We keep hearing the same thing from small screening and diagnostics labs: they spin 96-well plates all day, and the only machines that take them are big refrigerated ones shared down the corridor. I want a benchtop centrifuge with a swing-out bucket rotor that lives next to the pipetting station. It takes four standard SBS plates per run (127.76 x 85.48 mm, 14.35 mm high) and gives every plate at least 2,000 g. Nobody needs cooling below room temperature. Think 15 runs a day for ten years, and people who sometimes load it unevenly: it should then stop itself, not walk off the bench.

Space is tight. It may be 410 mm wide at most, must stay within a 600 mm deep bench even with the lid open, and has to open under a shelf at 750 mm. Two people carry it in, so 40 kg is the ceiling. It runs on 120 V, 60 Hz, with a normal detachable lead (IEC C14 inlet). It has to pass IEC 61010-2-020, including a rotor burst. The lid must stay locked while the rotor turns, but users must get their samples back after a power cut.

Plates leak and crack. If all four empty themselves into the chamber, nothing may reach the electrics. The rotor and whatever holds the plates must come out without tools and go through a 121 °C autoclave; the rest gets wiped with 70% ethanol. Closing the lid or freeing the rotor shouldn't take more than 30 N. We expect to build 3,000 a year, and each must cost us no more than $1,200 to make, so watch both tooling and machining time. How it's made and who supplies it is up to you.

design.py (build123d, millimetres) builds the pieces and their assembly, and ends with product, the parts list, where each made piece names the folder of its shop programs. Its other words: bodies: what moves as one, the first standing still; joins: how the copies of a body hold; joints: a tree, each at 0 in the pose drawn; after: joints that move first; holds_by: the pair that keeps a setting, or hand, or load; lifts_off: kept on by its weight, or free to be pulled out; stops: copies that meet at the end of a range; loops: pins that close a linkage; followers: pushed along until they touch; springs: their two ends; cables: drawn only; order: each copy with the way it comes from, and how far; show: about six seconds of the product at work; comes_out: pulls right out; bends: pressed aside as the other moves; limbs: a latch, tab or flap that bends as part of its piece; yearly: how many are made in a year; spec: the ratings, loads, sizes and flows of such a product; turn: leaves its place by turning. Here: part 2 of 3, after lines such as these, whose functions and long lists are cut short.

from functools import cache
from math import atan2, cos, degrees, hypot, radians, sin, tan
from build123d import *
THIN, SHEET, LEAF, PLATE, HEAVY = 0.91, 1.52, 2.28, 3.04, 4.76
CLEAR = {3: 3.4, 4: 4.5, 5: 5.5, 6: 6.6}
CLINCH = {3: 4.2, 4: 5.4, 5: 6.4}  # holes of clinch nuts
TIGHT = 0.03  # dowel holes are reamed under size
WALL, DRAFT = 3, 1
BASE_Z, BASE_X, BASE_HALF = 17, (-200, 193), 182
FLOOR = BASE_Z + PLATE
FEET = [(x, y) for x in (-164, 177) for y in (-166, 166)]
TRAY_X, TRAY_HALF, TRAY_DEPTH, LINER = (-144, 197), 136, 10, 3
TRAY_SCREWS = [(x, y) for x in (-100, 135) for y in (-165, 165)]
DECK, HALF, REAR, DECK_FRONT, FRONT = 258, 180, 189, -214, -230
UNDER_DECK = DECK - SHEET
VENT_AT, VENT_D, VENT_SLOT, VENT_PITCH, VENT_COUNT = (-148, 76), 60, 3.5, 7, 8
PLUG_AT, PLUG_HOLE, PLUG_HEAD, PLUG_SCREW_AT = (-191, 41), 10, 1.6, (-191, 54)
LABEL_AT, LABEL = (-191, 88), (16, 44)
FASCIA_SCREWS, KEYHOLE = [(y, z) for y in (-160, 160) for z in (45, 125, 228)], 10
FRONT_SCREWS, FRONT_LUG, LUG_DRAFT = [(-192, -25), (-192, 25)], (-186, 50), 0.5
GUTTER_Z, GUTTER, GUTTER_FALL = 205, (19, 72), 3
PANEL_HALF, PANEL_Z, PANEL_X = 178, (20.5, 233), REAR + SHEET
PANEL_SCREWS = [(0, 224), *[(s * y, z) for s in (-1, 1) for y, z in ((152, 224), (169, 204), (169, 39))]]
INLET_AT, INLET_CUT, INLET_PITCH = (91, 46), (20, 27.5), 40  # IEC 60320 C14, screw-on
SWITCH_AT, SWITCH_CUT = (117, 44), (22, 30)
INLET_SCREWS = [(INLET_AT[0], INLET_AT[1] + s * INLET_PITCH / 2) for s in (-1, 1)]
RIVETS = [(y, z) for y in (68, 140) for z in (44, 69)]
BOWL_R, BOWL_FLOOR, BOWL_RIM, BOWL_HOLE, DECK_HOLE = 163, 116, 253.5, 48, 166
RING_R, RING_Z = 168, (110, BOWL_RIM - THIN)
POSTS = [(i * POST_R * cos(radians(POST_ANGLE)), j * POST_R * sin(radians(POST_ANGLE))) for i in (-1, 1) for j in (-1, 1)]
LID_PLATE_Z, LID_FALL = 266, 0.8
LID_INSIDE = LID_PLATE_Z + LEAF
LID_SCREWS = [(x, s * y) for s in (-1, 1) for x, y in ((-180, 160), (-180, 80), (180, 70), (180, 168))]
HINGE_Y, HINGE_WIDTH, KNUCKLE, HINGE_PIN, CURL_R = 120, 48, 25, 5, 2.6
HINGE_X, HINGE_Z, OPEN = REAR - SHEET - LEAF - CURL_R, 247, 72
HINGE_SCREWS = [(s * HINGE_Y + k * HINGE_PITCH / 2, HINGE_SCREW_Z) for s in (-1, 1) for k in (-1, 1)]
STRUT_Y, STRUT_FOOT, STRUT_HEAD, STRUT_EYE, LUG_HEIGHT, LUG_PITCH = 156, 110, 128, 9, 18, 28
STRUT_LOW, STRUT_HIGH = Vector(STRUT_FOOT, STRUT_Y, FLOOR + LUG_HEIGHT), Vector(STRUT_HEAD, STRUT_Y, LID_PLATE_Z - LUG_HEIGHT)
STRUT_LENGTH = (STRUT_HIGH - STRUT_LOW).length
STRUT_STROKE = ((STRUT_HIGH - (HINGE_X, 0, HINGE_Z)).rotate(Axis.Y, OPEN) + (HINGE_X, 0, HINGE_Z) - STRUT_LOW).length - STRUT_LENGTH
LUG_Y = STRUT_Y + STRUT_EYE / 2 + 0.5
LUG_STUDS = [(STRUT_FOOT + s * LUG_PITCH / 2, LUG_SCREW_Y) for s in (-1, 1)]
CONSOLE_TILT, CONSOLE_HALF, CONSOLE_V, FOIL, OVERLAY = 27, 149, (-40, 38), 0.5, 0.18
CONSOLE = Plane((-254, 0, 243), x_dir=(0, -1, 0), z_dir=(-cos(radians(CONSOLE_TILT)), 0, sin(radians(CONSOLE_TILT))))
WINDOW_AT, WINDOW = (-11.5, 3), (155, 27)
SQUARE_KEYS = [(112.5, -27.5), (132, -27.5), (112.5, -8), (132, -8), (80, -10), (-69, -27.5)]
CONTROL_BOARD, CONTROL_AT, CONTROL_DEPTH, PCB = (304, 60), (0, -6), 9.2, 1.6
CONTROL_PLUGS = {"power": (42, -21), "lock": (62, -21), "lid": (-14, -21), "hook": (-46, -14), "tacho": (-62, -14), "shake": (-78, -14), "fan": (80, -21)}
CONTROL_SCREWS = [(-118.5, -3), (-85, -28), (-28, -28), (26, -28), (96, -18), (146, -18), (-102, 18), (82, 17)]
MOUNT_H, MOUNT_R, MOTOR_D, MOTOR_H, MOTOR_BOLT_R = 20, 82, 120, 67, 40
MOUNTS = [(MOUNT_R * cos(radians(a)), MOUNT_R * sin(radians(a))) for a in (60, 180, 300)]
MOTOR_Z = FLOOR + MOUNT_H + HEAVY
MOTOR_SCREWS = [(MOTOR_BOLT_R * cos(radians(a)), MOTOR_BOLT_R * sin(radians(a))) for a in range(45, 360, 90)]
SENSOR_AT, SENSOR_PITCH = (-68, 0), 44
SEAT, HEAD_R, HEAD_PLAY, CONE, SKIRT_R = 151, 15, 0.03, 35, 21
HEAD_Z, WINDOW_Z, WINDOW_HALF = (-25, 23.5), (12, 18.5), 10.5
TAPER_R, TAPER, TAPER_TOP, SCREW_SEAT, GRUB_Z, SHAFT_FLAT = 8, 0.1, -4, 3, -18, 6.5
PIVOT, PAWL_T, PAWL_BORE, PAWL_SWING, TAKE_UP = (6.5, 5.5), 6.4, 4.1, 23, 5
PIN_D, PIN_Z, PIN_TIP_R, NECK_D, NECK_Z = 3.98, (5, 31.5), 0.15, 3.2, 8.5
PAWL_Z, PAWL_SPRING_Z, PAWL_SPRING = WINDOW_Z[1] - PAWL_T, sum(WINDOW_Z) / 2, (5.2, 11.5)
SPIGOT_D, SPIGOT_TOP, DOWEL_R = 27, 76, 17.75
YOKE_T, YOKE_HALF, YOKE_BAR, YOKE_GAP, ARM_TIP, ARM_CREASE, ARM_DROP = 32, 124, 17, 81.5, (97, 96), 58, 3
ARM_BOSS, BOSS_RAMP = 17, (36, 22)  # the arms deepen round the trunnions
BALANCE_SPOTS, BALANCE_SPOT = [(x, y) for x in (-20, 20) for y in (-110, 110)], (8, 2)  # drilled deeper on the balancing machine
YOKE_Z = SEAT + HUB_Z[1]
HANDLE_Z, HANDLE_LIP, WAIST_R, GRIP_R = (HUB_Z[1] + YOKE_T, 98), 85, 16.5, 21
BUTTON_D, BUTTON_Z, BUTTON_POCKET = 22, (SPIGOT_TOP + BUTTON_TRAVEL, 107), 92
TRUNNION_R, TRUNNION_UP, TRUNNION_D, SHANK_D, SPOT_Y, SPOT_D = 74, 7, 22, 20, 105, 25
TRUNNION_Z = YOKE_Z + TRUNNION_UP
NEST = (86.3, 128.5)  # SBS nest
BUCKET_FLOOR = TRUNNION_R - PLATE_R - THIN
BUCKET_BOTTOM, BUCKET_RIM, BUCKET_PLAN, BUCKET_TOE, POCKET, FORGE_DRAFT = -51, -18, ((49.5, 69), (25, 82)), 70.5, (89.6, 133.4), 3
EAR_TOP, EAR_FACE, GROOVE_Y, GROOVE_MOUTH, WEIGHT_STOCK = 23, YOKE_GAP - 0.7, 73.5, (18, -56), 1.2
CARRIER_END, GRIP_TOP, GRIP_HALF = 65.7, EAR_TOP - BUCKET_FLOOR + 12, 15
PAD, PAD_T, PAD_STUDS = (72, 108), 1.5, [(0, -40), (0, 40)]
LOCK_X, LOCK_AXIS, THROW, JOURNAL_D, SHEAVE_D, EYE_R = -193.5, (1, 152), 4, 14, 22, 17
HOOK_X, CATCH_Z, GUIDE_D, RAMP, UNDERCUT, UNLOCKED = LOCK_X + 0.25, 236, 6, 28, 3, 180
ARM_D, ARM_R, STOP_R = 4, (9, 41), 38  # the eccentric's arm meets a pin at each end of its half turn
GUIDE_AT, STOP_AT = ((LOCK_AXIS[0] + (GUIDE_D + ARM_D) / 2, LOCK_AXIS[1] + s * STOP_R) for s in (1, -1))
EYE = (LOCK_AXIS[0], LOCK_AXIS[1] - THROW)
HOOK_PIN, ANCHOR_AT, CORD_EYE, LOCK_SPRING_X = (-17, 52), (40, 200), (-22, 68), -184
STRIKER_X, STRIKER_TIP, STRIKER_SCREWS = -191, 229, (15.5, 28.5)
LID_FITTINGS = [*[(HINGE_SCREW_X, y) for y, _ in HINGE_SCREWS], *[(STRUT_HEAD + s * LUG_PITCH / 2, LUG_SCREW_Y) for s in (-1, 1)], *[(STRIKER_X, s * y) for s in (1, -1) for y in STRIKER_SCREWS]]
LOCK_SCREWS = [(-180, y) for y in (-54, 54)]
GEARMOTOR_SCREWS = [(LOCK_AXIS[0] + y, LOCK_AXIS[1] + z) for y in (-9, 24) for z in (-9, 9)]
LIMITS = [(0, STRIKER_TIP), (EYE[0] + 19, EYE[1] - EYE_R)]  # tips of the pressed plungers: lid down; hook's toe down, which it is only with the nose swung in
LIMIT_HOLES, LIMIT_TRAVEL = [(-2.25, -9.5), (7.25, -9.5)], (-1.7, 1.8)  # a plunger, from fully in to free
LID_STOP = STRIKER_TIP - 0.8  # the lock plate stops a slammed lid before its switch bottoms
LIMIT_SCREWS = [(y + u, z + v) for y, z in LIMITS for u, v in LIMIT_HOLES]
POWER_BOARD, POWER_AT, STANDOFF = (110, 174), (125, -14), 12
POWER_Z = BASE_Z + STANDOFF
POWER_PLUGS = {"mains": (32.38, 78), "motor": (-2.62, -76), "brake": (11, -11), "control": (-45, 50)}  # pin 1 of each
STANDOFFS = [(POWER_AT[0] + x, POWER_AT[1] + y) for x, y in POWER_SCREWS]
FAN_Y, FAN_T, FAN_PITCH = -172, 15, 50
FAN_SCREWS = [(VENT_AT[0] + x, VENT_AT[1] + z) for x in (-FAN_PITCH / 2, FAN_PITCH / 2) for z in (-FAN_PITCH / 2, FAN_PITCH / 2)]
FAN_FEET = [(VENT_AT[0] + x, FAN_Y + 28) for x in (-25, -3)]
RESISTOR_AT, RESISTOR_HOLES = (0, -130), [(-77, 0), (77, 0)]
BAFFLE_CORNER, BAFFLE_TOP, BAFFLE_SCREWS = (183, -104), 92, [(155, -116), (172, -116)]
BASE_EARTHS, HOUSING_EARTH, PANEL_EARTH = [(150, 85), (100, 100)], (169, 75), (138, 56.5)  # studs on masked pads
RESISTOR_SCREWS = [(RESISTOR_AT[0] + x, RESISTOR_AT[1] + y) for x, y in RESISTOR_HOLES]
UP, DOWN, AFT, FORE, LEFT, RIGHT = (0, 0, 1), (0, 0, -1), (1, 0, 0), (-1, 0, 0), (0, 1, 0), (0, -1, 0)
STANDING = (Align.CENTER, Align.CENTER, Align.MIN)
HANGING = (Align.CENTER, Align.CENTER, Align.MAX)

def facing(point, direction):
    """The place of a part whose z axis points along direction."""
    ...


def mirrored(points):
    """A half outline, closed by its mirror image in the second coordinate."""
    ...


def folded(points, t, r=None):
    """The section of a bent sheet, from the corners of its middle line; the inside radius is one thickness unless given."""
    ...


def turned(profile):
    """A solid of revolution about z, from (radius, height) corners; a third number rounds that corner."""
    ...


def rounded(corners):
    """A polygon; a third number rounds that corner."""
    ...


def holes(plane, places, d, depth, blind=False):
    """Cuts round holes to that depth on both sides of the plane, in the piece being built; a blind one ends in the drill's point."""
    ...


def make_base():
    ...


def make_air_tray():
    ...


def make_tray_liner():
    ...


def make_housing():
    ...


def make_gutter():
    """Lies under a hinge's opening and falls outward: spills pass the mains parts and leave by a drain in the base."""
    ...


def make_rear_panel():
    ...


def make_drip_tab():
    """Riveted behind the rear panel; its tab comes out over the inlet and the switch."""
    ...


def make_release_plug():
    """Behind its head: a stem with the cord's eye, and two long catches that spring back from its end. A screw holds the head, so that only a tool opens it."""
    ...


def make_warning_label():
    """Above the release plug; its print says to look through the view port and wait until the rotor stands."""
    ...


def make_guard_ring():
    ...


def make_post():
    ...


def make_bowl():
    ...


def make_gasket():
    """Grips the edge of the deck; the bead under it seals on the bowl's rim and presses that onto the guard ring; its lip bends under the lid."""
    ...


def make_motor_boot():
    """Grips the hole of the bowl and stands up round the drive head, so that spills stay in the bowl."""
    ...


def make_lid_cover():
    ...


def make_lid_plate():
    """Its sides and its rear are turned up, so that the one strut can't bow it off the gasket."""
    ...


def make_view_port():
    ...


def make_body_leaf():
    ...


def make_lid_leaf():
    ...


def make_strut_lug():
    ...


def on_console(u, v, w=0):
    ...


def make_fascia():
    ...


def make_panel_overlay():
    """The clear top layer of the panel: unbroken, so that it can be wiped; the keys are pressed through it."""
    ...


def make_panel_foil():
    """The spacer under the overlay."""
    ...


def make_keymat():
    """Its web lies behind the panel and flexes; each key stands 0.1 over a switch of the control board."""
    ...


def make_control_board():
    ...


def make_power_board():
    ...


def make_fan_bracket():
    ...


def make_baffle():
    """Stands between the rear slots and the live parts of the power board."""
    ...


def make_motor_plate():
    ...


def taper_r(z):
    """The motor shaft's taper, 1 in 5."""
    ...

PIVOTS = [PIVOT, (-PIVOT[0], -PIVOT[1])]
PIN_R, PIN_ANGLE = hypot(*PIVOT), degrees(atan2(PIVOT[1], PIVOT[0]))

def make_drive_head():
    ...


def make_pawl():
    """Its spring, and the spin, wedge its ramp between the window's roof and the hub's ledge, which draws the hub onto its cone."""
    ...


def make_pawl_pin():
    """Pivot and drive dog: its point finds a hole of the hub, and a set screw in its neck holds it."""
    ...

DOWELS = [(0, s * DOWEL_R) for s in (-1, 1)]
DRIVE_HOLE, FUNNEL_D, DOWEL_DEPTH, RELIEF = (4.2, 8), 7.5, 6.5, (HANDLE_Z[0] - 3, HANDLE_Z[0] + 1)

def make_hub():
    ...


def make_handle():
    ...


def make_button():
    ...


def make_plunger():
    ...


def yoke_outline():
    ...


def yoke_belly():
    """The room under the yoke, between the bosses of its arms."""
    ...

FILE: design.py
def make_yoke():
    with BuildPart() as yoke:
        with BuildSketch(Plane.XY.offset(-ARM_BOSS)):
            add(yoke_outline())
        extrude(amount=ARM_BOSS + YOKE_T)
        with BuildSketch(Plane.XZ):
            add(yoke_belly())
            for s in (-1, 1):
                add(rounded([(s * ARM_CREASE, YOKE_T), (s * ARM_TIP[0], YOKE_T - ARM_DROP), (s * ARM_TIP[0], YOKE_T)]))
        extrude(amount=YOKE_HALF, both=True, mode=Mode.SUBTRACT)
        holes(Plane.XY, [(0, 0)], SPIGOT_D, YOKE_T)
        Cone(SPIGOT_D / 2 + 0.5, SPIGOT_D / 2, 0.5, align=STANDING, mode=Mode.SUBTRACT)  # lead-in
        holes(Plane.XY, DOWELS, 4.1, DOWEL_DEPTH + 1)
        holes(Plane.XY, BALANCE_SPOTS, *BALANCE_SPOT)
        seats = [(s * TRUNNION_R, TRUNNION_UP) for s in (-1, 1)]
        holes(Plane.XZ, seats, SHANK_D, YOKE_HALF)
        for s in (-1, 1):
            holes(Plane.XZ.offset(s * (SPOT_Y + 10)), seats, SPOT_D, 10)  # spot faces
    return yoke.part


TRUNNION_OUT, TRUNNION_SHANK, TRUNNION_THREAD = YOKE_GAP - GROOVE_Y - 0.3, SPOT_Y - YOKE_GAP - 0.2, 13


def make_trunnion():
    """A slip fit, which leaves no standing stress in the arm; a screw from outside draws its shoulder home."""
    shank, r = SHANK_D / 2 - 0.01, TRUNNION_D / 2 - 0.05
    with BuildPart() as trunnion:
        add(turned([(0, -TRUNNION_SHANK), (shank - 0.5, -TRUNNION_SHANK), (shank, 0.5 - TRUNNION_SHANK), (shank, 0), (r, 0), (r, TRUNNION_OUT - 0.5), (r - 0.5, TRUNNION_OUT), (0, TRUNNION_OUT)]))
        holes(Plane.XY.offset(-TRUNNION_SHANK), [(0, 0)], 6, TRUNNION_THREAD)
        holes(Plane.XY.offset(-TRUNNION_SHANK), [(0, 0)], 5, TRUNNION_THREAD + 3, blind=True)
    return trunnion.part


def bucket_forging():
    """About the trunnion axis; the dies part at the rim. Its ends slope in below, and lead it between the trunnions."""
    y, rim, low = BUCKET_PLAN[1][1], Plane.XY.offset(BUCKET_RIM), BUCKET_BOTTOM - WEIGHT_STOCK
    plan = rounded([(i * a, j * b, 10) for i, j, way in ((1, -1, -1), (1, 1, 1), (-1, 1, -1), (-1, -1, 1)) for a, b in BUCKET_PLAN[::way]])
    with BuildPart() as bucket:
        with BuildSketch(rim):
            add(plan)
        extrude(amount=low - BUCKET_RIM, taper=FORGE_DRAFT)
        with BuildSketch(Plane.YZ):
            add(rounded([(-y, BUCKET_RIM), (y, BUCKET_RIM), (BUCKET_TOE, low), (-BUCKET_TOE, low)]))
        extrude(amount=y, both=True, mode=Mode.INTERSECT)
        fillet(bucket.edges().group_by(Axis.Z)[0], 4)
        with BuildPart():  # the two ears
            with BuildSketch(rim):
                add(plan)
            extrude(amount=EAR_TOP - BUCKET_RIM, taper=FORGE_DRAFT)
            with BuildSketch(Plane.XZ):
                add(rounded([(-42, BUCKET_RIM), (42, BUCKET_RIM), (12, EAR_TOP, 14), (-12, EAR_TOP, 14)]))
            extrude(amount=y + 1, both=True, mode=Mode.INTERSECT)
        with BuildPart(mode=Mode.SUBTRACT) as pocket:
            with BuildSketch(Plane.XY.offset(BUCKET_FLOOR)):
                RectangleRounded(*POCKET, 4)
            extrude(amount=EAR_TOP - BUCKET_FLOOR + 1, taper=-FORGE_DRAFT)
            fillet(pocket.edges().group_by(Axis.Z)[0], 2)
    return bucket.part


def bucket_groove():
    """Round above, where it hangs on a trunnion, and flared below."""
    r, (half, low), crown = TRUNNION_D / 2, GROOVE_MOUTH, -0.05
    with BuildSketch() as groove:
        with BuildLine():
            Polyline((r, crown), (r, -14), (half, low), (-half, low), (-r, -14), (-r, crown))
            CenterArc((0, crown), r, 0, 180)
        make_face()
    return groove.sketch


def make_bucket():
    """The last cut on its underside brings every bucket to one weight, within a gram."""
    with BuildPart() as bucket:
        add(bucket_forging())
        with Locations((0, 0, BUCKET_BOTTOM)):
            Box(120, 2 * EAR_FACE, 100, align=STANDING, mode=Mode.INTERSECT)
        for s in (-1, 1):
            with BuildSketch(Plane.XZ.offset(s * GROOVE_Y)):
                add(bucket_groove())
            extrude(amount=s * 10, mode=Mode.SUBTRACT)
    return bucket.part


def make_carrier():
    """Its bends lie outside the SBS nest, so that a plate stands on the flat floor; four winged tongues lead the plate in and place it."""
    (x, y), m, lean = (n / 2 for n in NEST), THIN / 2, tan(radians(FORGE_DRAFT))
    strap, wide, root, low = 22, x - 5, 28, 2.1
    wall = lambda z: Vector(CARRIER_END + (z - m) * lean, z)  # the ends lean like the bucket's ears, which back them at speed
    tilt = (wall(root).X - y - m) / (root - low)
    with BuildPart() as carrier:
        # One end: a strap, and a grip that stands over the ear
        with BuildSketch(Plane.YZ):
            add(folded([(0, m), wall(m), wall(GRIP_TOP), wall(GRIP_TOP) + Vector(5, 3)], THIN, 1))
        extrude(amount=wide, both=True)
        with BuildSketch(Plane((0, CARRIER_END, m), x_dir=AFT, z_dir=(0, -1, lean))):
            for s in (-1, 1):
                add(rounded([(s * strap, -9), (s * strap, root + 2), (s * wide, root + 2), (s * wide, root + 8), (s * GRIP_HALF, 58, 6), (s * GRIP_HALF, 99), (s * x, 99), (s * x, -9)]))
        extrude(amount=9, both=True, mode=Mode.SUBTRACT)
        # Its two tongues, each with a wing
        for s in (-1, 1):
            with BuildSketch(Plane.YZ.offset(s * wide)):
                add(folded([wall(root + 5), wall(root), (y + m, low)], THIN, 1))
            extrude(amount=s * (strap + 3 - wide))
            with BuildSketch(Plane((s * (x + m), y + m, low), x_dir=(0, -1, tilt), z_dir=(s * lean, tilt, 1))):
                add(folded([(0, s * -9), (0, 0), (12, 0)], THIN, 2))
            extrude(amount=21)
        fillet(carrier.edges().filter_by(lambda e: e.length < 1 and (e.center().Z > GRIP_TOP + 2 or y - 14 < e.center().Y < y - 8)), 3)
        mirror(about=Plane.XZ)
        with BuildSketch():
            RectangleRounded(NEST[0] - 0.7, 2 * (CARRIER_END - (1 + m) * tan(radians(90 - FORGE_DRAFT) / 2)), 4)
        extrude(amount=THIN)
        holes(Plane.XY, PAD_STUDS, 4.2, THIN)
    return carrier.part


def make_pad():
    with BuildPart() as pad:
        with BuildSketch():
            RectangleRounded(*PAD, 10)
        extrude(amount=PAD_T)
        with Locations((0, 0, PAD_T)), GridLocations(8, 8, 8, 12):
            Cone(1, 1.5, 0.5, align=HANGING, mode=Mode.SUBTRACT)
        with Locations(*PAD_STUDS):  # they place the loose pad in the carrier
            Cone(1.8, 2, 0.8, align=HANGING)
    return pad.part


# ---------------------------------------------------------------- lid lock

def make_lock_plate():
    """Stands between base and deck, so that a pull on the lid goes into the chassis."""
    m = PLATE / 2
    with BuildPart() as plate:
        with BuildSketch(Plane.XZ):
            add(folded([(-172, FLOOR + m), (LOCK_X - m, FLOOR + m), (LOCK_X - m, UNDER_DECK - m), (-172, UNDER_DECK - m)], PLATE))
        extrude(amount=68, both=True)
        with BuildSketch(Plane.YZ.offset(-200)):
            add(rounded([(-40, DECK), (-40, 246, 3), (-5, 246, 2), (-5, LID_STOP, 1.5), (5, LID_STOP, 1.5), (5, 246, 2), (40, 246, 3), (40, DECK)]))
            add(rounded([(-40, BASE_Z), (40, BASE_Z), (40, 32, 3), (-40, 32, 3)]))
        extrude(amount=40, mode=Mode.SUBTRACT)
        face = Plane.YZ.offset(LOCK_X)
        for places, d in (([LOCK_AXIS], JOURNAL_D), ([GUIDE_AT, STOP_AT], GUIDE_D - TIGHT), ([ANCHOR_AT], 4), (LIMIT_SCREWS, 2), (GEARMOTOR_SCREWS, CLEAR[3])):
            holes(face, places, d, PLATE)
        with Locations(face), Locations(*GEARMOTOR_SCREWS):
            Cone(1.5, 3.4, 1.9, align=HANGING, mode=Mode.SUBTRACT)
        for z in (FLOOR, UNDER_DECK):
            holes(Plane.XY.offset(z), LOCK_SCREWS, CLINCH[4], PLATE)
    return plate.part


def make_hook():
    """About its eye. The spring holds its ramp on the guide pin: as the eccentric sinks, the nose swings into the striker and draws the lid down."""
    nose, throat, tip, back, toe = CATCH_Z - EYE[1], -14, 6, -30, 26
    under = lambda u: nose - (u + EYE[0] - PLATE) * tan(radians(UNDERCUT))  # a pull on the lid draws the nose further in
    ramp = [Vector(GUIDE_AT) - EYE + Vector(-GUIDE_D / 2, along).rotate(Axis.Z, RAMP) for along in (-22, 9)]
    with BuildPart() as hook:
        with BuildSketch():
            add(rounded([(0, -EYE_R), (toe, -EYE_R, 3), (toe, 8 - EYE_R, 3), (ramp[0].X, ramp[0].Y), (ramp[1].X, ramp[1].Y, 3), (throat, 60, 6), (throat, under(throat), 2.5), (tip, under(tip), 1),
                         (tip, nose + 5, 2), (-8, nose + 12, 6), (back, nose + 12, 8), (back, 48, 20), (throat, 0)]))
            Circle(EYE_R)
            Circle(SHEAVE_D / 2 + 0.1, mode=Mode.SUBTRACT)
        extrude(amount=HEAVY)
        holes(Plane.XY, [HOOK_PIN, CORD_EYE], 4, HEAVY)
    return hook.part


SHEAVE_Z, FLANGE_D, ECCENTRIC_GRUB = (0.2, 5.3, 12.3), 28, 8.8


def make_eccentric():
    """Its journal runs in the lock plate, its sheave in the hook's eye, and its flange keeps the hook on."""
    low, high, top = SHEAVE_Z
    with BuildPart() as eccentric:
        with Locations((0, 0, low)):
            Cylinder(JOURNAL_D / 2 - 0.04, 3, align=HANGING)
        with Locations((0, -THROW, low)):
            Cylinder(SHEAVE_D / 2, high - low, align=STANDING)
        with Locations((0, -THROW, high)):
            Cylinder(FLANGE_D / 2, top - high, align=STANDING)
        holes(Plane.XY, [(0, 0)], 6, top)
        holes(Plane.XZ.offset(-FLANGE_D / 2), [(0, ECCENTRIC_GRUB)], 4, FLANGE_D / 2)
        holes(Plane.XZ.offset(FLANGE_D / 2 + THROW), [(0, ECCENTRIC_GRUB)], ARM_D - TIGHT, FLANGE_D / 2 + THROW - ARM_R[0] + 1, blind=True)
    return eccentric.part


def make_striker():
    """Two are welded back to back, so that a pull on the lid is straight."""
    m, drop = PLATE / 2, STRIKER_TIP - LID_PLATE_Z
    with BuildPart() as striker:
        with BuildSketch(Plane.YZ):
            add(folded([(m, drop), (m, -m), (STRIKER_SCREWS[1] + 7, -m)], PLATE))
        extrude(amount=9, both=True)
        fillet(striker.edges().filter_by(Axis.Y).group_by(Axis.Z)[0], 3)
        with BuildSketch(Plane.XZ):
            with Locations((0, CATCH_Z - LID_PLATE_Z + 10)):
                RectangleRounded(8, 20, 1)
        extrude(amount=PLATE, both=True, mode=Mode.SUBTRACT)
        holes(Plane.XY, [(0, y) for y in STRIKER_SCREWS], CLEAR[5], PLATE)
    return striker.part


def coil(outer, wire, length):
    return turned([(outer / 2 - wire, 0), (outer / 2, 0), (outer / 2, length), (outer / 2 - wire, length)])


def make_pawl_spring():
    return coil(3, 0.35, PAWL_SPRING[1] - PAWL_SPRING[0])


def make_button_spring():
    return coil(10, 0.8, BUTTON_POCKET - SPIGOT_TOP)


HOOK_SPRING = (EYE[0] + HOOK_PIN[0] + 2, ANCHOR_AT[0] - 2)


def make_hook_spring():
    return coil(6, 0.7, HOOK_SPRING[1] - HOOK_SPRING[0])


# ---------------------------------------------------------------- bought parts

PAN = {2: (4, 1.6), 2.9: (5.5, 2.4), 3: (5.6, 2.4), 4: (8, 3.1), 4.2: (8, 3.5), 5: (9.5, 3.7), 6: (10.5, 3.3)}


def screw(d, length, head=None):
    across, high = head or PAN[d]
    with BuildPart() as part:
        add(turned([(0, -length), (d / 2, -length), (d / 2, 0), (across / 2, 0), (across / 2, high, high * (0.1 if head else 0.6)), (0, high)]))
        with BuildSketch(Plane.XY.offset(high)):
            RegularPolygon(d * 0.4, 6)
        extrude(amount=-high / 2, mode=Mode.SUBTRACT)
    return part.part


def countersunk(length):
    return turned([(0, -length), (1.5, -length), (1.5, -1.86), (3.36, 0), (0, 0)])


def rod(d, start, end):
    return turned([(0, start), (d / 2, start), (d / 2, end), (0, end)])


def ring(bore, outside, thickness):
    return coil(outside, (outside - bore) / 2, thickness)


def nut(d, flats, high):
    with BuildPart() as part:
        with BuildSketch():
            RegularPolygon(flats / 2, 6, major_radius=False)
            Circle(d / 2, mode=Mode.SUBTRACT)
        extrude(amount=high)
    return part.part


def clinch_nut(d):
    across, high = {3: (6.3, 1.5), 4: (7.9, 2), 5: (8.7, 2)}[d]
    return turned([(d / 2, -0.9), (CLINCH[d] / 2, -0.9), (CLINCH[d] / 2, 0), (across / 2, 0), (across / 2, high), (d / 2, high)])


def make_ring_terminal():
    with BuildPart() as terminal:
        add(ring(4.3, 8, 0.8))
        with Locations((0, 6, 0)):
            Box(4, 6, 0.8, align=STANDING)
        with Locations((0, 11, 0)):
            Box(4, 6, 4, align=STANDING)
    return terminal.part


def make_rivet():
    return turned([(0, 1.8), (2.6, 1.8, 1.7), (2.6, 0), (1.5, 0), (1.5, -2 * SHEET), (2.6, -2 * SHEET), (2.6, -2 * SHEET - 1.8, 1.7), (0, -2 * SHEET - 1.8)])


def make_foot():
    return turned([(0, 0), (13.5, 0, 2.5), (14.5, BASE_Z), (3, BASE_Z), (3, BASE_Z - 9), (0, BASE_Z - 9)])


def make_mount():
    return turned([(0, 9), (3, 9), (3, 0), (12.5, 0), (12.5, 3), (7, MOUNT_H / 2, 7), (12.5, MOUNT_H - 3), (12.5, MOUNT_H), (3, MOUNT_H), (3, MOUNT_H + 18), (0, MOUNT_H + 18)])


def make_shoulder_screw():
    shoulder = SHEET + 0.2
    return screw(4.2, 13 + shoulder, (10, 2.5)) + rod(5.5, -shoulder, 0)


def make_motor():
    with BuildPart() as motor:
        add(turned([(0, 0), (MOTOR_D / 2, 0), (MOTOR_D / 2, MOTOR_H - 4, 4), (20, MOTOR_H - 4), (20, MOTOR_H + 6), (8.55, MOTOR_H + 6), (8.55, 10), (0, 10)]))
        holes(Plane.XY, MOTOR_SCREWS, 5, 10)
    return motor.part


def make_motor_shaft():
    end = TAPER_TOP - 2
    with BuildPart() as shaft:
        add(turned([(0, MOTOR_Z + 10 - SEAT), (8.5, MOTOR_Z + 10 - SEAT), (8.5, HEAD_Z[0] - 5), (taper_r(HEAD_Z[0] - 5), HEAD_Z[0] - 4.9), (TAPER_R, HEAD_Z[0]), (taper_r(end), end), (2.5, end), (2.5, end - 12), (0, end - 12)]))
        with Locations(*[(0, s * (SHAFT_FLAT + 2), GRUB_Z) for s in (-1, 1)]):
            Box(12, 4, 6, mode=Mode.SUBTRACT)
    return shaft.part


def flanged(body, flange, screws, d):
    """A unit with a flat foot and holes in it."""
    with BuildPart() as unit:
        Box(*body, align=STANDING)
        Box(*flange, align=STANDING)
        holes(Plane.XY, screws, d, flange[2])
    return unit.part


def make_fan():
    with BuildPart() as fan:
        with BuildSketch():
            RectangleRounded(60, 60, 4)
            Circle(28.5, mode=Mode.SUBTRACT)
            Circle(13)
            with PolarLocations(20, 7):
                Rectangle(19, 9)
            with GridLocations(FAN_PITCH, FAN_PITCH, 2, 2):
                Circle(CLEAR[3] / 2, mode=Mode.SUBTRACT)
        extrude(amount=FAN_T)
    return fan.part


def make_inlet():
    w, h = INLET_CUT
    with BuildPart() as inlet:
        with BuildSketch():
            add(rounded([(x, y, 3) for x, y in mirrored([(-11, 15), (-4, 25), (4, 25), (11, 15)])]))
        extrude(amount=3)
        with BuildSketch():
            RectangleRounded(w - 0.4, h - 0.4, 2)
        extrude(amount=-17)
        with BuildSketch(Plane.XY.offset(3)):
            add(rounded(mirrored([(-8.2, 7), (-3.5, 12.2), (8.2, 12.2)])))
        extrude(amount=-17, mode=Mode.SUBTRACT)
        with Locations((2, -7, -25), (2, 7, -25), (-2, 0, -23)):
            Box(4, 2, 24, align=STANDING)  # pins and their tabs
        with Locations((0, -INLET_PITCH / 2, 3), (0, INLET_PITCH / 2, 3)):
            CounterSinkHole(CLEAR[3] / 2, 3.4, depth=3, counter_sink_angle=90)
    return inlet.part


def make_mains_switch():
    w, h = SWITCH_CUT
    with BuildPart() as switch:
        Box(w + 3, h + 3, 2.5, align=STANDING)
        Box(w - 0.2, h - 0.2, 18, align=HANGING)
        with Locations((0, 0, -SHEET - 0.05)):
            Box(8, h + 1, 2, align=HANGING)  # catches
        with Locations((0, 0, -18)), GridLocations(10, 12, 2, 2):
            Box(0.8, 6.3, 9, align=HANGING)
        with Locations((0, 0, -8)):
            Box(18.2, 26, 12, align=STANDING, mode=Mode.SUBTRACT)
        holes(Plane.YZ, [(0, 0)], 3.1, 10.3)
    return switch.part


def make_rocker():
    with BuildPart() as rocker:
        with BuildSketch(Plane.YZ):
            add(rounded([(-11.5, -2), (11.5, -4), (11.5, 3), (0, 4), (-10, 8)]))
        extrude(amount=9, both=True)
        Cylinder(1.5, 20.4, rotation=(0, 90, 0))
    return rocker.part


def make_display():
    with BuildPart() as display:
        Box(WINDOW[0] + 6, WINDOW[1] + 6, CONTROL_DEPTH - WALL - 0.1, align=STANDING)
        Box(WINDOW[0] - 0.8, WINDOW[1] - 0.8, CONTROL_DEPTH, align=STANDING)
    return display.part


def make_gearmotor():
    with BuildPart() as motor:
        with Locations((9, 0, 0)):
            Box(46, 32, 22, align=HANGING)
        with Locations((47.5, 0, -12.7)):
            Cylinder(12.2, 31, rotation=(0, 90, 0))
        holes(Plane.XY, [(y - LOCK_AXIS[0], z - LOCK_AXIS[1]) for y, z in GEARMOTOR_SCREWS], 3, 7)
        holes(Plane.XY, [(0, 0)], 6.05, 15)
    return motor.part


def make_gearmotor_shaft():
    with BuildPart() as shaft:
        add(rod(5.98, -15, 14))
        with Locations((0, 3.5, 4)):
            Box(6, 2, 10, align=STANDING, mode=Mode.SUBTRACT)
    return shaft.part


def make_limit_switch():
    """Subminiature microswitch, about the tip of its pressed plunger."""
    with BuildPart() as switch:
        with Locations((2.5, -7.1, 0)):
            Box(19.8, 10.2, 6.4, align=STANDING)
        with Locations((0, -4.5, 3.2)):
            Box(2.1, 5.2, 3.1, mode=Mode.SUBTRACT)
        with Locations((-5.5, -14, 3.2), (10.5, -14, 3.2)):
            Box(2, 4, 0.5)
        holes(Plane.XY, LIMIT_HOLES, 2.4, 7)
    return switch.part


def make_limit_plunger():
    with BuildPart() as plunger:
        with Locations((0, -2.5, 3.2)):
            Box(2, 5, 3)
    return plunger.part


def make_spring_pin(length):
    neck = length - 3.5
    return turned([(0, 0), (2, 0), (2, neck - 0.7), (1.4, neck - 0.7), (1.4, neck + 0.7), (2, neck + 0.7), (2, length), (0, length)])


def make_hinge_pin():
    end, r = -HINGE_WIDTH - 0.3, HINGE_PIN / 2
    return turned([(0, 1.5), (4, 1.5), (4, 0), (r, 0), (r, end), (1.6, end), (1.6, end - 0.65), (r, end - 0.65), (r, end - 2), (0, end - 2)])


def strut_half(body):
    with BuildPart() as half:
        add(body)
        Cylinder(7.5, STRUT_EYE, rotation=(90, 0, 0))
        holes(Plane.XZ, [(0, 0)], 8.1, STRUT_EYE)
    return half.part


STRUT_TUBE = 130


def make_strut_tube():
    return strut_half(turned([(0, 4), (3.5, 4), (3.5, 20), (7.5, 20), (7.5, STRUT_TUBE), (3.05, STRUT_TUBE), (3.05, STRUT_TUBE - 10), (6.5, STRUT_TUBE - 10), (6.5, 25), (0, 25)]))


def make_strut_rod():
    piston = STRUT_LENGTH - STRUT_TUBE + 10 + STRUT_STROKE
    return strut_half(turned([(0, 4), (3, 4), (3, piston), (6.45, piston), (6.45, piston + 8), (0, piston + 8)]))


def make_microplate():
    """SBS plate, wells 96."""
    with BuildPart() as plate:
        with BuildSketch():
            RectangleRounded(85.48, 127.76, 3.2)
        extrude(amount=2.41)
        with BuildSketch():
            RectangleRounded(82, 124, 2)
        extrude(amount=14.35)
        Box(76, 112, PAD_T, align=STANDING, mode=Mode.SUBTRACT)
        with Locations((0, 0, 14.35)), GridLocations(9, 9, 8, 12):
            Cylinder(3.4, 11, align=HANGING, mode=Mode.SUBTRACT)
    return plate.part


# Where a ring terminal lies on each earth stud, and the thickness of the sheet there
EARTHS = [*[(Pos(x, y, FLOOR) * Rot(0, 0, 90), PLATE) for x, y in BASE_EARTHS],
          *[(Location(Plane((REAR - SHEET, *p), x_dir=way, z_dir=FORE)), SHEET) for p, way in ((HOUSING_EARTH, RIGHT), (PANEL_EARTH, UP))]]

if __name__ == "__main__":
    seat, back, lock = Pos(0, 0, SEAT), Location(Plane.YZ.offset(REAR)), Location(Plane.YZ.offset(LOCK_X))
    twice = [Rot(0, 0, 0), Rot(0, 0, 180)]
    bays = [turn * Pos(TRUNNION_R, 0, TRUNNION_Z) for turn in twice]
    trunnions = [turn * facing((s * TRUNNION_R, YOKE_GAP, TRUNNION_Z), RIGHT) for turn in twice for s in (-1, 1)]
    hinges = [Pos(HINGE_X, s * HINGE_Y, HINGE_Z) for s in (-1, 1)]
    eyes = [facing((p.X, LUG_Y, p.Z), RIGHT) for p in (STRUT_LOW, STRUT_HIGH)]
    lean = degrees(atan2(STRUT_HIGH.X - STRUT_LOW.X, STRUT_HIGH.Z - STRUT_LOW.Z))
    console, control = Location(CONSOLE), Location(CONSOLE.offset(-CONTROL_DEPTH - PCB))
    m3, m4, m5, m6, tapper = screw(3, 6), screw(4, 8), screw(5, 8), screw(6, 16), screw(4.2, 13)

    def at(places, z, part, way=UP):
        return [facing((x, y, z), way) * part for x, y in places]

    def across(places, x, part, way=AFT):
        return [facing((x, y, z), way) * part for y, z in places]

    def each(places, part):
        return [place * part for place in places]

    assembly = Compound(children=[
        Pos(0, 0, BASE_Z) * make_base(),  # Base-1
        *at(FEET, 0, make_foot()),  # Foot
        *at(FEET, FLOOR, rod(6, 0, 10), DOWN),  # Foot stud
        Pos(0, 0, BASE_Z) * make_air_tray(),  # Air tray-1
        Pos(TRAY_X[1] - 38, 0, BASE_Z - TRAY_DEPTH + SHEET) * make_tray_liner(),  # Tray liner-1
        *at(TRAY_SCREWS, BASE_Z - SHEET, m4, DOWN),  # Tray screw
        *at(TRAY_SCREWS, FLOOR, clinch_nut(4)),  # Tray nut
        Pos(0, 0, RING_Z[0]) * make_guard_ring(),  # Guard ring-1
        *at(POSTS, FLOOR, make_post()),  # Post
        *at(POSTS, BASE_Z, ring(6.4, 12, 1.6), DOWN) + at(POSTS, DECK, ring(6.4, 12, 1.6)),  # Post washer
        *at(POSTS, BASE_Z - 1.6, m6, DOWN),  # Post screw
        *at(POSTS, DECK + 1.6, m6),  # Deck screw
        Location() * make_housing(),  # Housing-1
        *each([Pos(REAR - SHEET, s * HINGE_Y, GUTTER_Z) * Rot(-s * GUTTER_FALL, 0, 0) for s in (-1, 1)], make_gutter()),  # Gutter
        *across(PANEL_SCREWS, REAR - SHEET, clinch_nut(4), FORE),  # Clinch nut
        back * make_rear_panel(),  # Rear panel-1
        *across(PANEL_SCREWS, PANEL_X, ring(4.3, 9, 0.8)),  # Panel washer
        *across(PANEL_SCREWS, PANEL_X + 0.8, m4),  # Panel screw
        back * make_drip_tab(),  # Drip tab-1
        *across(RIVETS, PANEL_X, make_rivet()),  # Rivet
        back * Pos(*INLET_AT, SHEET) * make_inlet(),  # Mains inlet-1
        *across(INLET_SCREWS, PANEL_X + 3, countersunk(12)),  # Inlet screw
        *across(INLET_SCREWS, REAR - SHEET, nut(3, 5.5, 4), FORE),  # Inlet nut
        back * Pos(*SWITCH_AT, SHEET) * make_mains_switch(),  # Mains switch-1
        back * Pos(*SWITCH_AT, SHEET) * make_rocker(),  # Rocker-1
        Location(Plane.XZ.offset(HALF)) * Pos(PLUG_AT) * make_release_plug(),  # Release plug-1
        Location(Plane.XZ.offset(HALF)) * Pos(*PLUG_SCREW_AT, PLUG_HEAD) * m3,  # Plug screw-1
        facing((PLUG_SCREW_AT[0], SHEET - HALF, PLUG_SCREW_AT[1]), LEFT) * clinch_nut(3),  # Plug nut-1
        Location(Plane.XZ.offset(HALF)) * Pos(*LABEL_AT) * make_warning_label(),  # Warning label-1
        Pos(0, 0, BOWL_FLOOR) * make_bowl(),  # Bowl-1
        Pos(0, 0, BOWL_FLOOR) * make_motor_boot(),  # Motor boot-1
        Pos(0, 0, DECK) * make_gasket(),  # Gasket-1
        Location() * make_fascia(),  # Fascia-1
        *across(FASCIA_SCREWS, FRONT + SHEET + 0.2, make_shoulder_screw()),  # Fascia screw
        *at(FRONT_SCREWS, BASE_Z - WALL + 0.05, m3, DOWN),  # Front screw
        console * make_panel_foil(),  # Panel foil-1
        console * Pos(0, 0, FOIL) * make_panel_overlay(),  # Panel overlay-1
        console * make_keymat(),  # Keymat-1
        control * Pos(*CONTROL_AT) * make_control_board(),  # Control board-1
        control * Pos(*WINDOW_AT, PCB) * make_display(),  # Display-1
        *each([control * Pos(u, v) * Rot(180, 0, 0) for u, v in CONTROL_SCREWS], screw(2.9, 8)),  # Control screw
        Location() * make_lid_cover(),  # Lid cover-1
        Pos(0, 0, LID_PLATE_Z) * make_lid_plate(),  # Lid plate-1
        Pos(0, 0, LID_INSIDE) * make_view_port(),  # View port-1
        *at(LID_SCREWS, LID_PLATE_Z, tapper, DOWN),  # Lid screw
        *each(hinges, make_body_leaf()),  # Body leaf

        *each(hinges, make_lid_leaf()),  # Lid leaf
        *each([h * facing((0, HINGE_WIDTH / 2, 0), LEFT) for h in hinges], make_hinge_pin()),  # Hinge pin
        *each([h * facing((0, -HINGE_WIDTH / 2 - 0.32, 0), RIGHT) for h in hinges], ring(3.2, 7, 0.6)),  # Hinge clip
        *across(HINGE_SCREWS, REAR, ring(5.3, 10, 1)),  # Hinge washer
        *across(HINGE_SCREWS, REAR + 1, m5),  # Hinge screw
        *across(HINGE_SCREWS, REAR - SHEET - LEAF, clinch_nut(5), FORE),  # Hinge nut
        *at(LID_FITTINGS, LID_INSIDE, clinch_nut(5)),  # Lid nut
        *at(LID_FITTINGS[:4], LID_PLATE_Z - LEAF, m5, DOWN),  # Leaf screw
        *at(LID_FITTINGS[4:6], LID_PLATE_Z - HEAVY, screw(5, 10), DOWN),  # Lug screw
        *at(LID_FITTINGS[6:], LID_PLATE_Z - PLATE, screw(5, 10), DOWN),  # Striker screw
        Pos(STRUT_FOOT, LUG_Y, FLOOR) * make_strut_lug(),  # Strut lug-1
        Pos(STRUT_HEAD, LUG_Y, LID_PLATE_Z) * Rot(0, 180, 0) * make_strut_lug(),  # Strut lug-2
        *at(LUG_STUDS, BASE_Z, rod(5, 0, 16)),  # Lug stud
        *at(LUG_STUDS, FLOOR + HEAVY, nut(5, 8, 6.2)),  # Lug nut
        *each(eyes, ring(5.3, 8, STRUT_EYE + 1)),  # Strut bush
        *each([e * Pos(0, 0, STRUT_EYE + 1) for e in eyes], ring(5.3, 10, 1)),  # Strut washer
        *each([e * Pos(0, 0, STRUT_EYE + 2) for e in eyes], screw(5, 16, (8.5, 5))),  # Strut screw
        Pos(STRUT_LOW) * Rot(0, lean, 0) * make_strut_rod(),  # Gas strut rod-1
        Pos(STRUT_HIGH) * Rot(0, lean + 180, 0) * make_strut_tube(),  # Gas strut tube-1
        *each([Pos(STRIKER_X, 0, LID_PLATE_Z) * t for t in twice], make_striker()),  # Striker
        Location() * make_lock_plate(),  # Lock plate-1
        *at(LOCK_SCREWS, DECK, m4),  # Lock screw
        *at(LOCK_SCREWS, BASE_Z, screw(4, 10), DOWN),  # Lock foot screw
        *at(LOCK_SCREWS, UNDER_DECK - PLATE, clinch_nut(4), DOWN) + at(LOCK_SCREWS, FLOOR + PLATE, clinch_nut(4)),  # Lock nut
        lock * Pos(*LOCK_AXIS, -PLATE) * make_gearmotor(),  # Lock motor-1
        lock * Pos(*LOCK_AXIS, -PLATE) * make_gearmotor_shaft(),  # Lock motor shaft-1
        *across(GEARMOTOR_SCREWS, LOCK_X, countersunk(8)),  # Lock motor screw
        lock * Pos(*LOCK_AXIS) * make_eccentric(),  # Eccentric-1
        lock * Pos(*LOCK_AXIS) * facing((0, 8.5, ECCENTRIC_GRUB), LEFT) * rod(4, -6, 0),  # Eccentric screw-1
        lock * Pos(*LOCK_AXIS) * facing((0, -ARM_R[0], ECCENTRIC_GRUB), RIGHT) * rod(ARM_D, 0, ARM_R[1] - ARM_R[0]),  # Stop arm-1
        lock * Pos(*EYE, HOOK_X - LOCK_X) * make_hook(),  # Hook-1
        lock * Pos(*GUIDE_AT, -PLATE) * rod(GUIDE_D, 0, 16),  # Guide pin-1
        lock * Pos(*STOP_AT, -PLATE) * rod(GUIDE_D, 0, 16),  # Stop pin-1
        lock * Pos(*ANCHOR_AT, -PLATE) * make_spring_pin(16),  # Anchor pin-1
        *each([lock * Pos(*EYE, HOOK_X - LOCK_X + 0.75) * Pos(*p) for p in (HOOK_PIN, CORD_EYE)], make_spring_pin(12)),  # Hook pin
        facing((LOCK_SPRING_X, HOOK_SPRING[0], ANCHOR_AT[1]), LEFT) * make_hook_spring(),  # Hook spring-1
        *each([lock * Pos(*p) for p in LIMITS], make_limit_switch()),  # Limit switch
        *each([lock * Pos(*p) for p in LIMITS], make_limit_plunger()),  # Limit plunger
        *across(LIMIT_SCREWS, LOCK_X + 6.4, screw(2, 10)),  # Limit screw
        *at(MOUNTS, FLOOR, make_mount()),  # Motor mount
        *at(MOUNTS, BASE_Z, screw(6, 10), DOWN),  # Mount screw
        Pos(0, 0, MOTOR_Z - HEAVY) * make_motor_plate(),  # Motor plate-1
        *at(MOUNTS, MOTOR_Z, nut(6, 10, 7)),  # Mount nut
        Pos(0, 0, MOTOR_Z) * make_motor(),  # Motor-1
        seat * make_motor_shaft(),  # Motor shaft-1
        *at(MOTOR_SCREWS, MOTOR_Z - HEAVY, screw(5, 12), DOWN),  # Motor screw
        Pos(*SENSOR_AT, MOTOR_Z) * flanged((11, 32, 12), (11, 52, 2), [(0, s * SENSOR_PITCH / 2) for s in (-1, 1)], CLEAR[3]),  # Imbalance sensor-1
        *at([(SENSOR_AT[0], s * SENSOR_PITCH / 2) for s in (-1, 1)], MOTOR_Z + 2, m3),  # Sensor screw
        seat * make_drive_head(),  # Drive head-1
        seat * Pos(0, 0, SCREW_SEAT) * screw(5, 16, (8.5, 5)),  # Head screw-1
        *each([seat * t * facing((0, SHAFT_FLAT + 12, GRUB_Z), LEFT) for t in twice], rod(4, -12, 0)),  # Shaft screw
        *each([seat * t * Pos(*PIVOT, PAWL_Z) for t in twice], make_pawl()),  # Pawl
        *at(PIVOTS, SEAT, make_pawl_pin()),  # Pawl pin
        *each([seat * t * Rot(0, 0, PIN_ANGLE) * facing((PIN_R + NECK_D / 2 + 4, 0, NECK_Z), AFT) for t in twice], rod(3, -4, 0)),  # Pin screw
        *each([seat * t * facing((0, PAWL_SPRING[0], PAWL_SPRING_Z), LEFT) for t in twice], make_pawl_spring()),  # Pawl spring
        *each([seat * t * facing((0, PAWL_SPRING[1] + 3, PAWL_SPRING_Z), LEFT) for t in twice], rod(4, -3, 0)),  # Spring screw
        seat * make_hub(),  # Hub-1
        *at(DOWELS, YOKE_Z - 6, rod(4, 0, 12)),  # Yoke dowel
        Pos(0, 0, YOKE_Z) * make_yoke(),  # Yoke-1
        *each(trunnions, make_trunnion()),  # Trunnion
        *each([t * facing((0, 0, YOKE_GAP - SPOT_Y), DOWN) for t in trunnions], ring(6.4, 24, 1.5)),  # Trunnion washer
        *each([t * facing((0, 0, YOKE_GAP - SPOT_Y - 1.5), DOWN) for t in trunnions], screw(6, 12)),  # Trunnion screw
        seat * make_handle(),  # Handle-1
        seat * make_button(),  # Button-1
        seat * make_plunger(),  # Plunger-1
        seat * Pos(0, 0, SPIGOT_TOP) * make_button_spring(),  # Button spring-1
        *each(bays, make_bucket()),  # Bucket
        *each([b * Pos(0, 0, BUCKET_FLOOR) for b in bays], make_carrier()),  # Carrier
        *each([b * Pos(0, 0, BUCKET_FLOOR + THIN) for b in bays], make_pad()),  # Pad
        *each([b * Pos(0, 0, BUCKET_FLOOR + THIN) for b in bays], make_microplate()),  # Microplate
        *at(STANDOFFS, BASE_Z, ring(3, 4.2, STANDOFF)),  # Standoff
        Pos(*POWER_AT, POWER_Z) * make_power_board(),  # Power board-1
        *at(STANDOFFS, POWER_Z + PCB, m3),  # Board screw
        Pos(*RESISTOR_AT, FLOOR) * flanged((140, 40, 20), (165, 40, 2), RESISTOR_HOLES, CLEAR[3]),  # Brake resistor-1
        *at(RESISTOR_SCREWS, FLOOR + 2, m3),  # Resistor screw
        Location() * make_baffle(),  # Baffle-1
        *at(BAFFLE_SCREWS, FLOOR + SHEET, m3),  # Baffle screw
        Location() * make_fan_bracket(),  # Fan bracket-1
        *at(FAN_FEET, FLOOR + SHEET, m3),  # Bracket screw
        Pos(VENT_AT[0], FAN_Y, VENT_AT[1]) * Rot(-90, 0, 0) * make_fan(),  # Fan-1
        *each([facing((x, FAN_Y + FAN_T, z), LEFT) for x, z in FAN_SCREWS], screw(3, 20)),  # Fan screw
        *each([facing((x, FAN_Y - SHEET, z), RIGHT) for x, z in FAN_SCREWS], clinch_nut(3)),  # Fan nut
        *[place * Pos(0, 0, -t) * rod(4, 0, 12) for place, t in EARTHS],  # Earth stud
        *[place * make_ring_terminal() for place, _ in EARTHS],  # Earth terminal
        *[place * Pos(0, 0, 0.8) * nut(4, 7, 5) for place, _ in EARTHS],  # Earth nut
    ])


def n(name, *numbers):
    """Copies of a piece: the first so many, or from one number to another."""
    first, last = (1, *numbers)[-2:] if numbers else (1, 1)
    return [f"{name}-{k}" for k in range(first, last + 1)]


def put(copies, way=UP, travel=30, **more):
    return {"put": copies, "from": way, "travel": travel, **more}


def made(material, finish, *names, **more):
    return {name: {"folder": name.lower().replace(" ", "_"), "material": material, "finish": finish, **more} for name in names}


def bought(what, *names, **more):
    return {name: {"bought": what, **more} for name in names}


def thread(male, d, pitch, start, end):
    return {"male": male, "d": d, "pitch": pitch, "from": start, "to": end}


def cable(d, finish, *way, first="frame"):
    way = [Vector(p) for p in way]
    headings = [(b - a).normalized() for a, b in zip([way[0], *way], [*way[1:], way[-1]])]
    return {"d": d, "finish": f"{finish} plastic", "through": [["frame" if k else first, p, heading] for k, (p, heading) in enumerate(zip(way, headings))]}


def to_power(plug, pin, along=(7.62, 0)):
    """The last two points of a wire that goes into that pin of a plug on the power board."""
    pad = Vector(*POWER_AT, POWER_Z + PCB) + POWER_PLUGS[plug] + Vector(along) * pin
    return pad + (0, 0, 28), pad


def to_control(plug, pin):
    """The end of a wire at the control board, with a loop that lets it be plugged while the fascia is off. The plugs stand on its back, so their pins count toward -u."""
    u, v = CONTROL_PLUGS[plug]
    near, end = (on_console(u + 1 - 2 * pin, v, -CONTROL_DEPTH - PCB - out) for out in (16, 0))
    return [*[(x, end.Y, z) for x, z in ((-224, 108), (-224, 58), (-234, 40), (-244, 58), (-242, 170))], near, end]


def to_earth(stud):
    """The last two points of a wire that goes into the terminal on that stud."""
    return [(EARTHS[stud][0] * Pos(0, y, z)).position for y, z in ((24, 6), (14, 2))]


def act(name, joint, start, end, grip, at, by, curve, hold="Base-1"):
    return {"act": name, "joint": joint, "from": start, "to": end, "grip": grip, "at": at, "hold": hold, "by": by, "curve": curve, "source": "worked"}


WHITE, PAINT, BLACK, STAINLESS = "#e2e3d8 plastic", "#e2e3d8 paint", "black plastic", "stainless steel"
NORMAL, BEHIND = tuple(CONSOLE.z_dir), tuple(-CONSOLE.z_dir)
SIDES, LEADS = ((1, 1), (2, -1)), ((0, "red"), (1, "black"))
KEYS = {"start key": SQUARE_KEYS[0], "open key": SQUARE_KEYS[3]}
TABS_X, LIMIT_X = PANEL_X - 25, LOCK_X + 3.2
CLINCHED = {"Base-1": [*n("Standoff", 4), *n("Lug stud", 2), *n("Earth stud", 2), *n("Foot stud", 4), *n("Tray nut", 4)], "Housing-1": [*n("Clinch nut", 7), "Earth stud-3", "Plug nut-1"],
            "Drip tab-1": ["Earth stud-4"], "Lid plate-1": n("Lid nut", 10), "Body leaf-1": n("Hinge nut", 2), "Body leaf-2": n("Hinge nut", 3, 4),
            "Lock plate-1": n("Lock nut", 4), "Fan bracket-1": n("Fan nut", 4)}

product = {
    "name": "Benchtop laboratory centrifuge with swinging-bucket microplate rotor",
    "yearly": 3000,
    "pieces": {
        **made("steel DC01", PAINT, "Base", "Air tray", "Housing", "Gutter", "Lid plate"),
        **made("steel DC01", "zinc steel", "Lock plate", "Fan bracket", "Baffle"),
        **made("structural steel S355", "zinc steel", "Guard ring", "Post", "Motor plate", "Striker", "Body leaf", "Lid leaf"),
        **made("wear steel 450 HB", "zinc steel", "Hook"),
        **made("mild steel S235", "zinc steel", "Strut lug"),
        **made("aluminium 5052-H32", "aluminium", "Rear panel", "Drip tab", "Carrier"),
        **made("stainless steel 304", STAINLESS, "Bowl", "Pawl spring", "Button spring", "Hook spring"),
        **made("stainless steel 303", STAINLESS, "Drive head"),
        **made("stainless steel 303", STAINLESS, "Hub", threads=[thread(True, SPIGOT_D, 1.5, (0, 0, HANDLE_Z[0] + 1), (0, 0, SPIGOT_TOP))]),
        **made("stainless steel 303", STAINLESS, "Handle", threads=[thread(False, SPIGOT_D, 1.5, (0, 0, HANDLE_Z[0]), (0, 0, SPIGOT_TOP + 4))]),
        **made("stainless steel 420", STAINLESS, "Plunger", threads=[thread(True, 5, 0.8, (0, 0, BUTTON_POCKET + 1.6), (0, 0, BUTTON_POCKET + 8))]),
        **made("stainless steel 420", STAINLESS, "Trunnion", threads=[thread(False, 6, 1, (0, 0, -TRUNNION_SHANK), (0, 0, TRUNNION_THREAD - TRUNNION_SHANK))]),
        **made("stainless steel 420", STAINLESS, "Pawl pin"), **made("sintered steel", "nickel", "Pawl"),
        **made("aluminium 6061-T6", "#1f8a4c anodised aluminium", "Button", threads=[thread(False, 5, 0.8, (0, 0, BUTTON_POCKET), (0, 0, BUTTON_POCKET + 9.5))]),
        **made("aluminium 7075-T6", "#3a3f4a anodised aluminium", "Yoke"),
        **made("aluminium 7075-T6", "black anodised aluminium", "Bucket"),
        **made("brass C360", "brass", "Eccentric"),
        **made("PC-ABS V0", WHITE, "Lid cover", "Fascia"),
        **made("PA6", "white plastic", "Release plug"),
        **made("PC", "clear", "View port"),
        **made("PET", "#4a7aa8 plastic", "Panel foil"), **made("PET", "clear", "Panel overlay", flexible=True),
        **made("PET", "yellow plastic", "Warning label"),
        **made("silicone", "#6b97c0 rubber", "Keymat"),
        **made("silicone", "#70757f rubber", "Pad"),
        **made("rubber EPDM", "black rubber", "Gasket", "Motor boot"),
        **made("foam", "#55585c foam", "Tray liner"),
        **made("FR4", "green", "Control board", "Power board"),
        **bought("ISO7045 M3x6", "Sensor screw", "Board screw", "Resistor screw", "Bracket screw", "Baffle screw", "Front screw", "Plug screw"),
        **bought("ISO7045 M4x8", "Tray screw", "Panel screw", "Lock screw"), **bought("ISO7045 M4x10", "Lock foot screw"),
        **bought("ISO7045 M5x8", "Hinge screw", "Leaf screw"), **bought("ISO7045 M5x10", "Lug screw", "Striker screw"),
        **bought("ISO7380 M6x16", "Post screw", "Deck screw"), **bought("ISO7380 M6x10", "Mount screw"),
        **bought("ISO7045 M2x10", "Limit screw"), **bought("ISO7045 M3x20", "Fan screw"), **bought("ISO7045 M5x12", "Motor screw"),
        **bought("ISO4762 M5x16", "Head screw", "Strut screw"), **bought("ISO10642 M3x8", "Lock motor screw"), **bought("ISO10642 M3x12", "Inlet screw"),
        **bought("TAPPING 4.2x13", "Lid screw"), **bought("TAPPING 2.9x8", "Control screw"),
        **bought("shoulder screw for plastics 4.2 x 13, shoulder 5.5 x 1.7", "Fascia screw", finish="zinc steel", material="steel", threads=[thread(True, 4.2, -1.4, (0, 0, -SHEET - 0.2), (0, 0, -SHEET - 13.2))]),
        **bought("ISO7380 M6x12", "Trunnion screw", finish=STAINLESS, material="stainless steel"),
        **bought("wide washer 6.4 x 24 x 1.5", "Trunnion washer", finish=STAINLESS, material="stainless steel"),
        **bought("ISO4026 M4x12", "Shaft screw"), **bought("ISO4026 M4x6", "Eccentric screw"), **bought("ISO4026 M4x3", "Spring screw"), **bought("ISO4026 M3x4", "Pin screw"),
        **bought("ISO7089 M4", "Panel washer"), **bought("ISO7089 M5", "Hinge washer", "Strut washer"), **bought("ISO7089 M6", "Post washer"),
        **bought("ISO10511 M3", "Inlet nut"), **bought("ISO10511 M4", "Earth nut"), **bought("ISO7040 M5", "Lug nut"), **bought("ISO7040 M6", "Mount nut"),
        **bought("CLINCH M3", "Fan nut", "Plug nut"), **bought("CLINCH M4", "Clinch nut", "Tray nut", "Lock nut"), **bought("CLINCH M5", "Hinge nut", "Lid nut"),
        **bought("STUD M4x12", "Earth stud"), **bought("STUD M5x16", "Lug stud"), **bought("STUD M6x10", "Foot stud"),
        **bought("STANDOFF M3x12", "Standoff"), **bought("RIVET 3x3.04", "Rivet"), **bought("DIN6799 3.2", "Hinge clip"),
        **bought("ISO2338 4x32", "Stop arm"), **bought("ISO2338 4x12", "Yoke dowel"), **bought("ISO2338 6x16", "Guide pin", "Stop pin"),
        **bought("grooved pin with neck DIN 1469 4 x 16", "Anchor pin", finish="steel", material="steel"),
        **bought("grooved pin with neck DIN 1469 4 x 12", "Hook pin", finish="steel", material="steel"),
        **bought("clevis pin 5 x 50 with clip groove", "Hinge pin", finish=STAINLESS, material="stainless steel"),
        **bought("spacer sleeve 5.3 x 8 x 10", "Strut bush", finish="zinc steel", material="steel"),
        **bought("rubber foot 29 x 17 with M6 insert", "Foot", finish="black rubber", grams=18, threads=[thread(False, 6, 1, (0, 0, BASE_Z), (0, 0, BASE_Z - 9))]),
        **bought("waisted anti-vibration mount 25 x 20 with M6 insert and M6 x 18 stud, high-damping butyl, 30 N/mm axial, 4.5 N/mm shear", "Motor mount", finish="black rubber", grams=25,
                 threads=[thread(False, 6, 1, (0, 0, 0), (0, 0, 9)), thread(True, 6, 1, (0, 0, MOUNT_H), (0, 0, MOUNT_H + 18))]),
        **bought(f"gas strut 150 N, 15/6, stroke 100, {STRUT_LENGTH + STRUT_STROKE:.0f} +-1 long between its eyes, damped", "Gas strut rod", finish="chrome", grams=40),
        **bought(f"gas strut 150 N, 15/6, stroke 100, {STRUT_LENGTH + STRUT_STROKE:.0f} +-1 long between its eyes, damped", "Gas strut tube", finish="black paint", grams=70),
        **bought("three-phase induction motor 110 V 250 W, 0.55 N m up to 4400 rpm, 16000 rpm at most, with speed sensor and thermal cut-out", "Motor", finish="aluminium", grams=4200,
                 threads=[thread(False, 5, 0.8, (x, y, 0), (x, y, 10)) for x, y in MOTOR_SCREWS]),
        **bought("three-phase induction motor 110 V 250 W, 0.55 N m up to 4400 rpm, 16000 rpm at most, with speed sensor and thermal cut-out", "Motor shaft", finish="steel", grams=180,
                 threads=[thread(False, 5, 0.8, (0, 0, TAPER_TOP - 2), (0, 0, TAPER_TOP - 14))]),
        **bought("worm gearmotor 12 V 4 W 15 rpm 2 N m, self-locking, with suppression chokes and capacitors", "Lock motor", finish="zinc steel", grams=150,
                 threads=[thread(False, 3, 0.5, (y - LOCK_AXIS[0], z - LOCK_AXIS[1], 0), (y - LOCK_AXIS[0], z - LOCK_AXIS[1], -7)) for y, z in GEARMOTOR_SCREWS]),
        **bought("worm gearmotor 12 V 4 W 15 rpm 2 N m, self-locking, with suppression chokes and capacitors", "Lock motor shaft", finish="steel", grams=6),
        **bought("sealed subminiature microswitch 5 V 0.1 A, long overtravel: stroke 3.5, trips at 1", "Limit switch", "Limit plunger", finish=BLACK, material="PBT"),
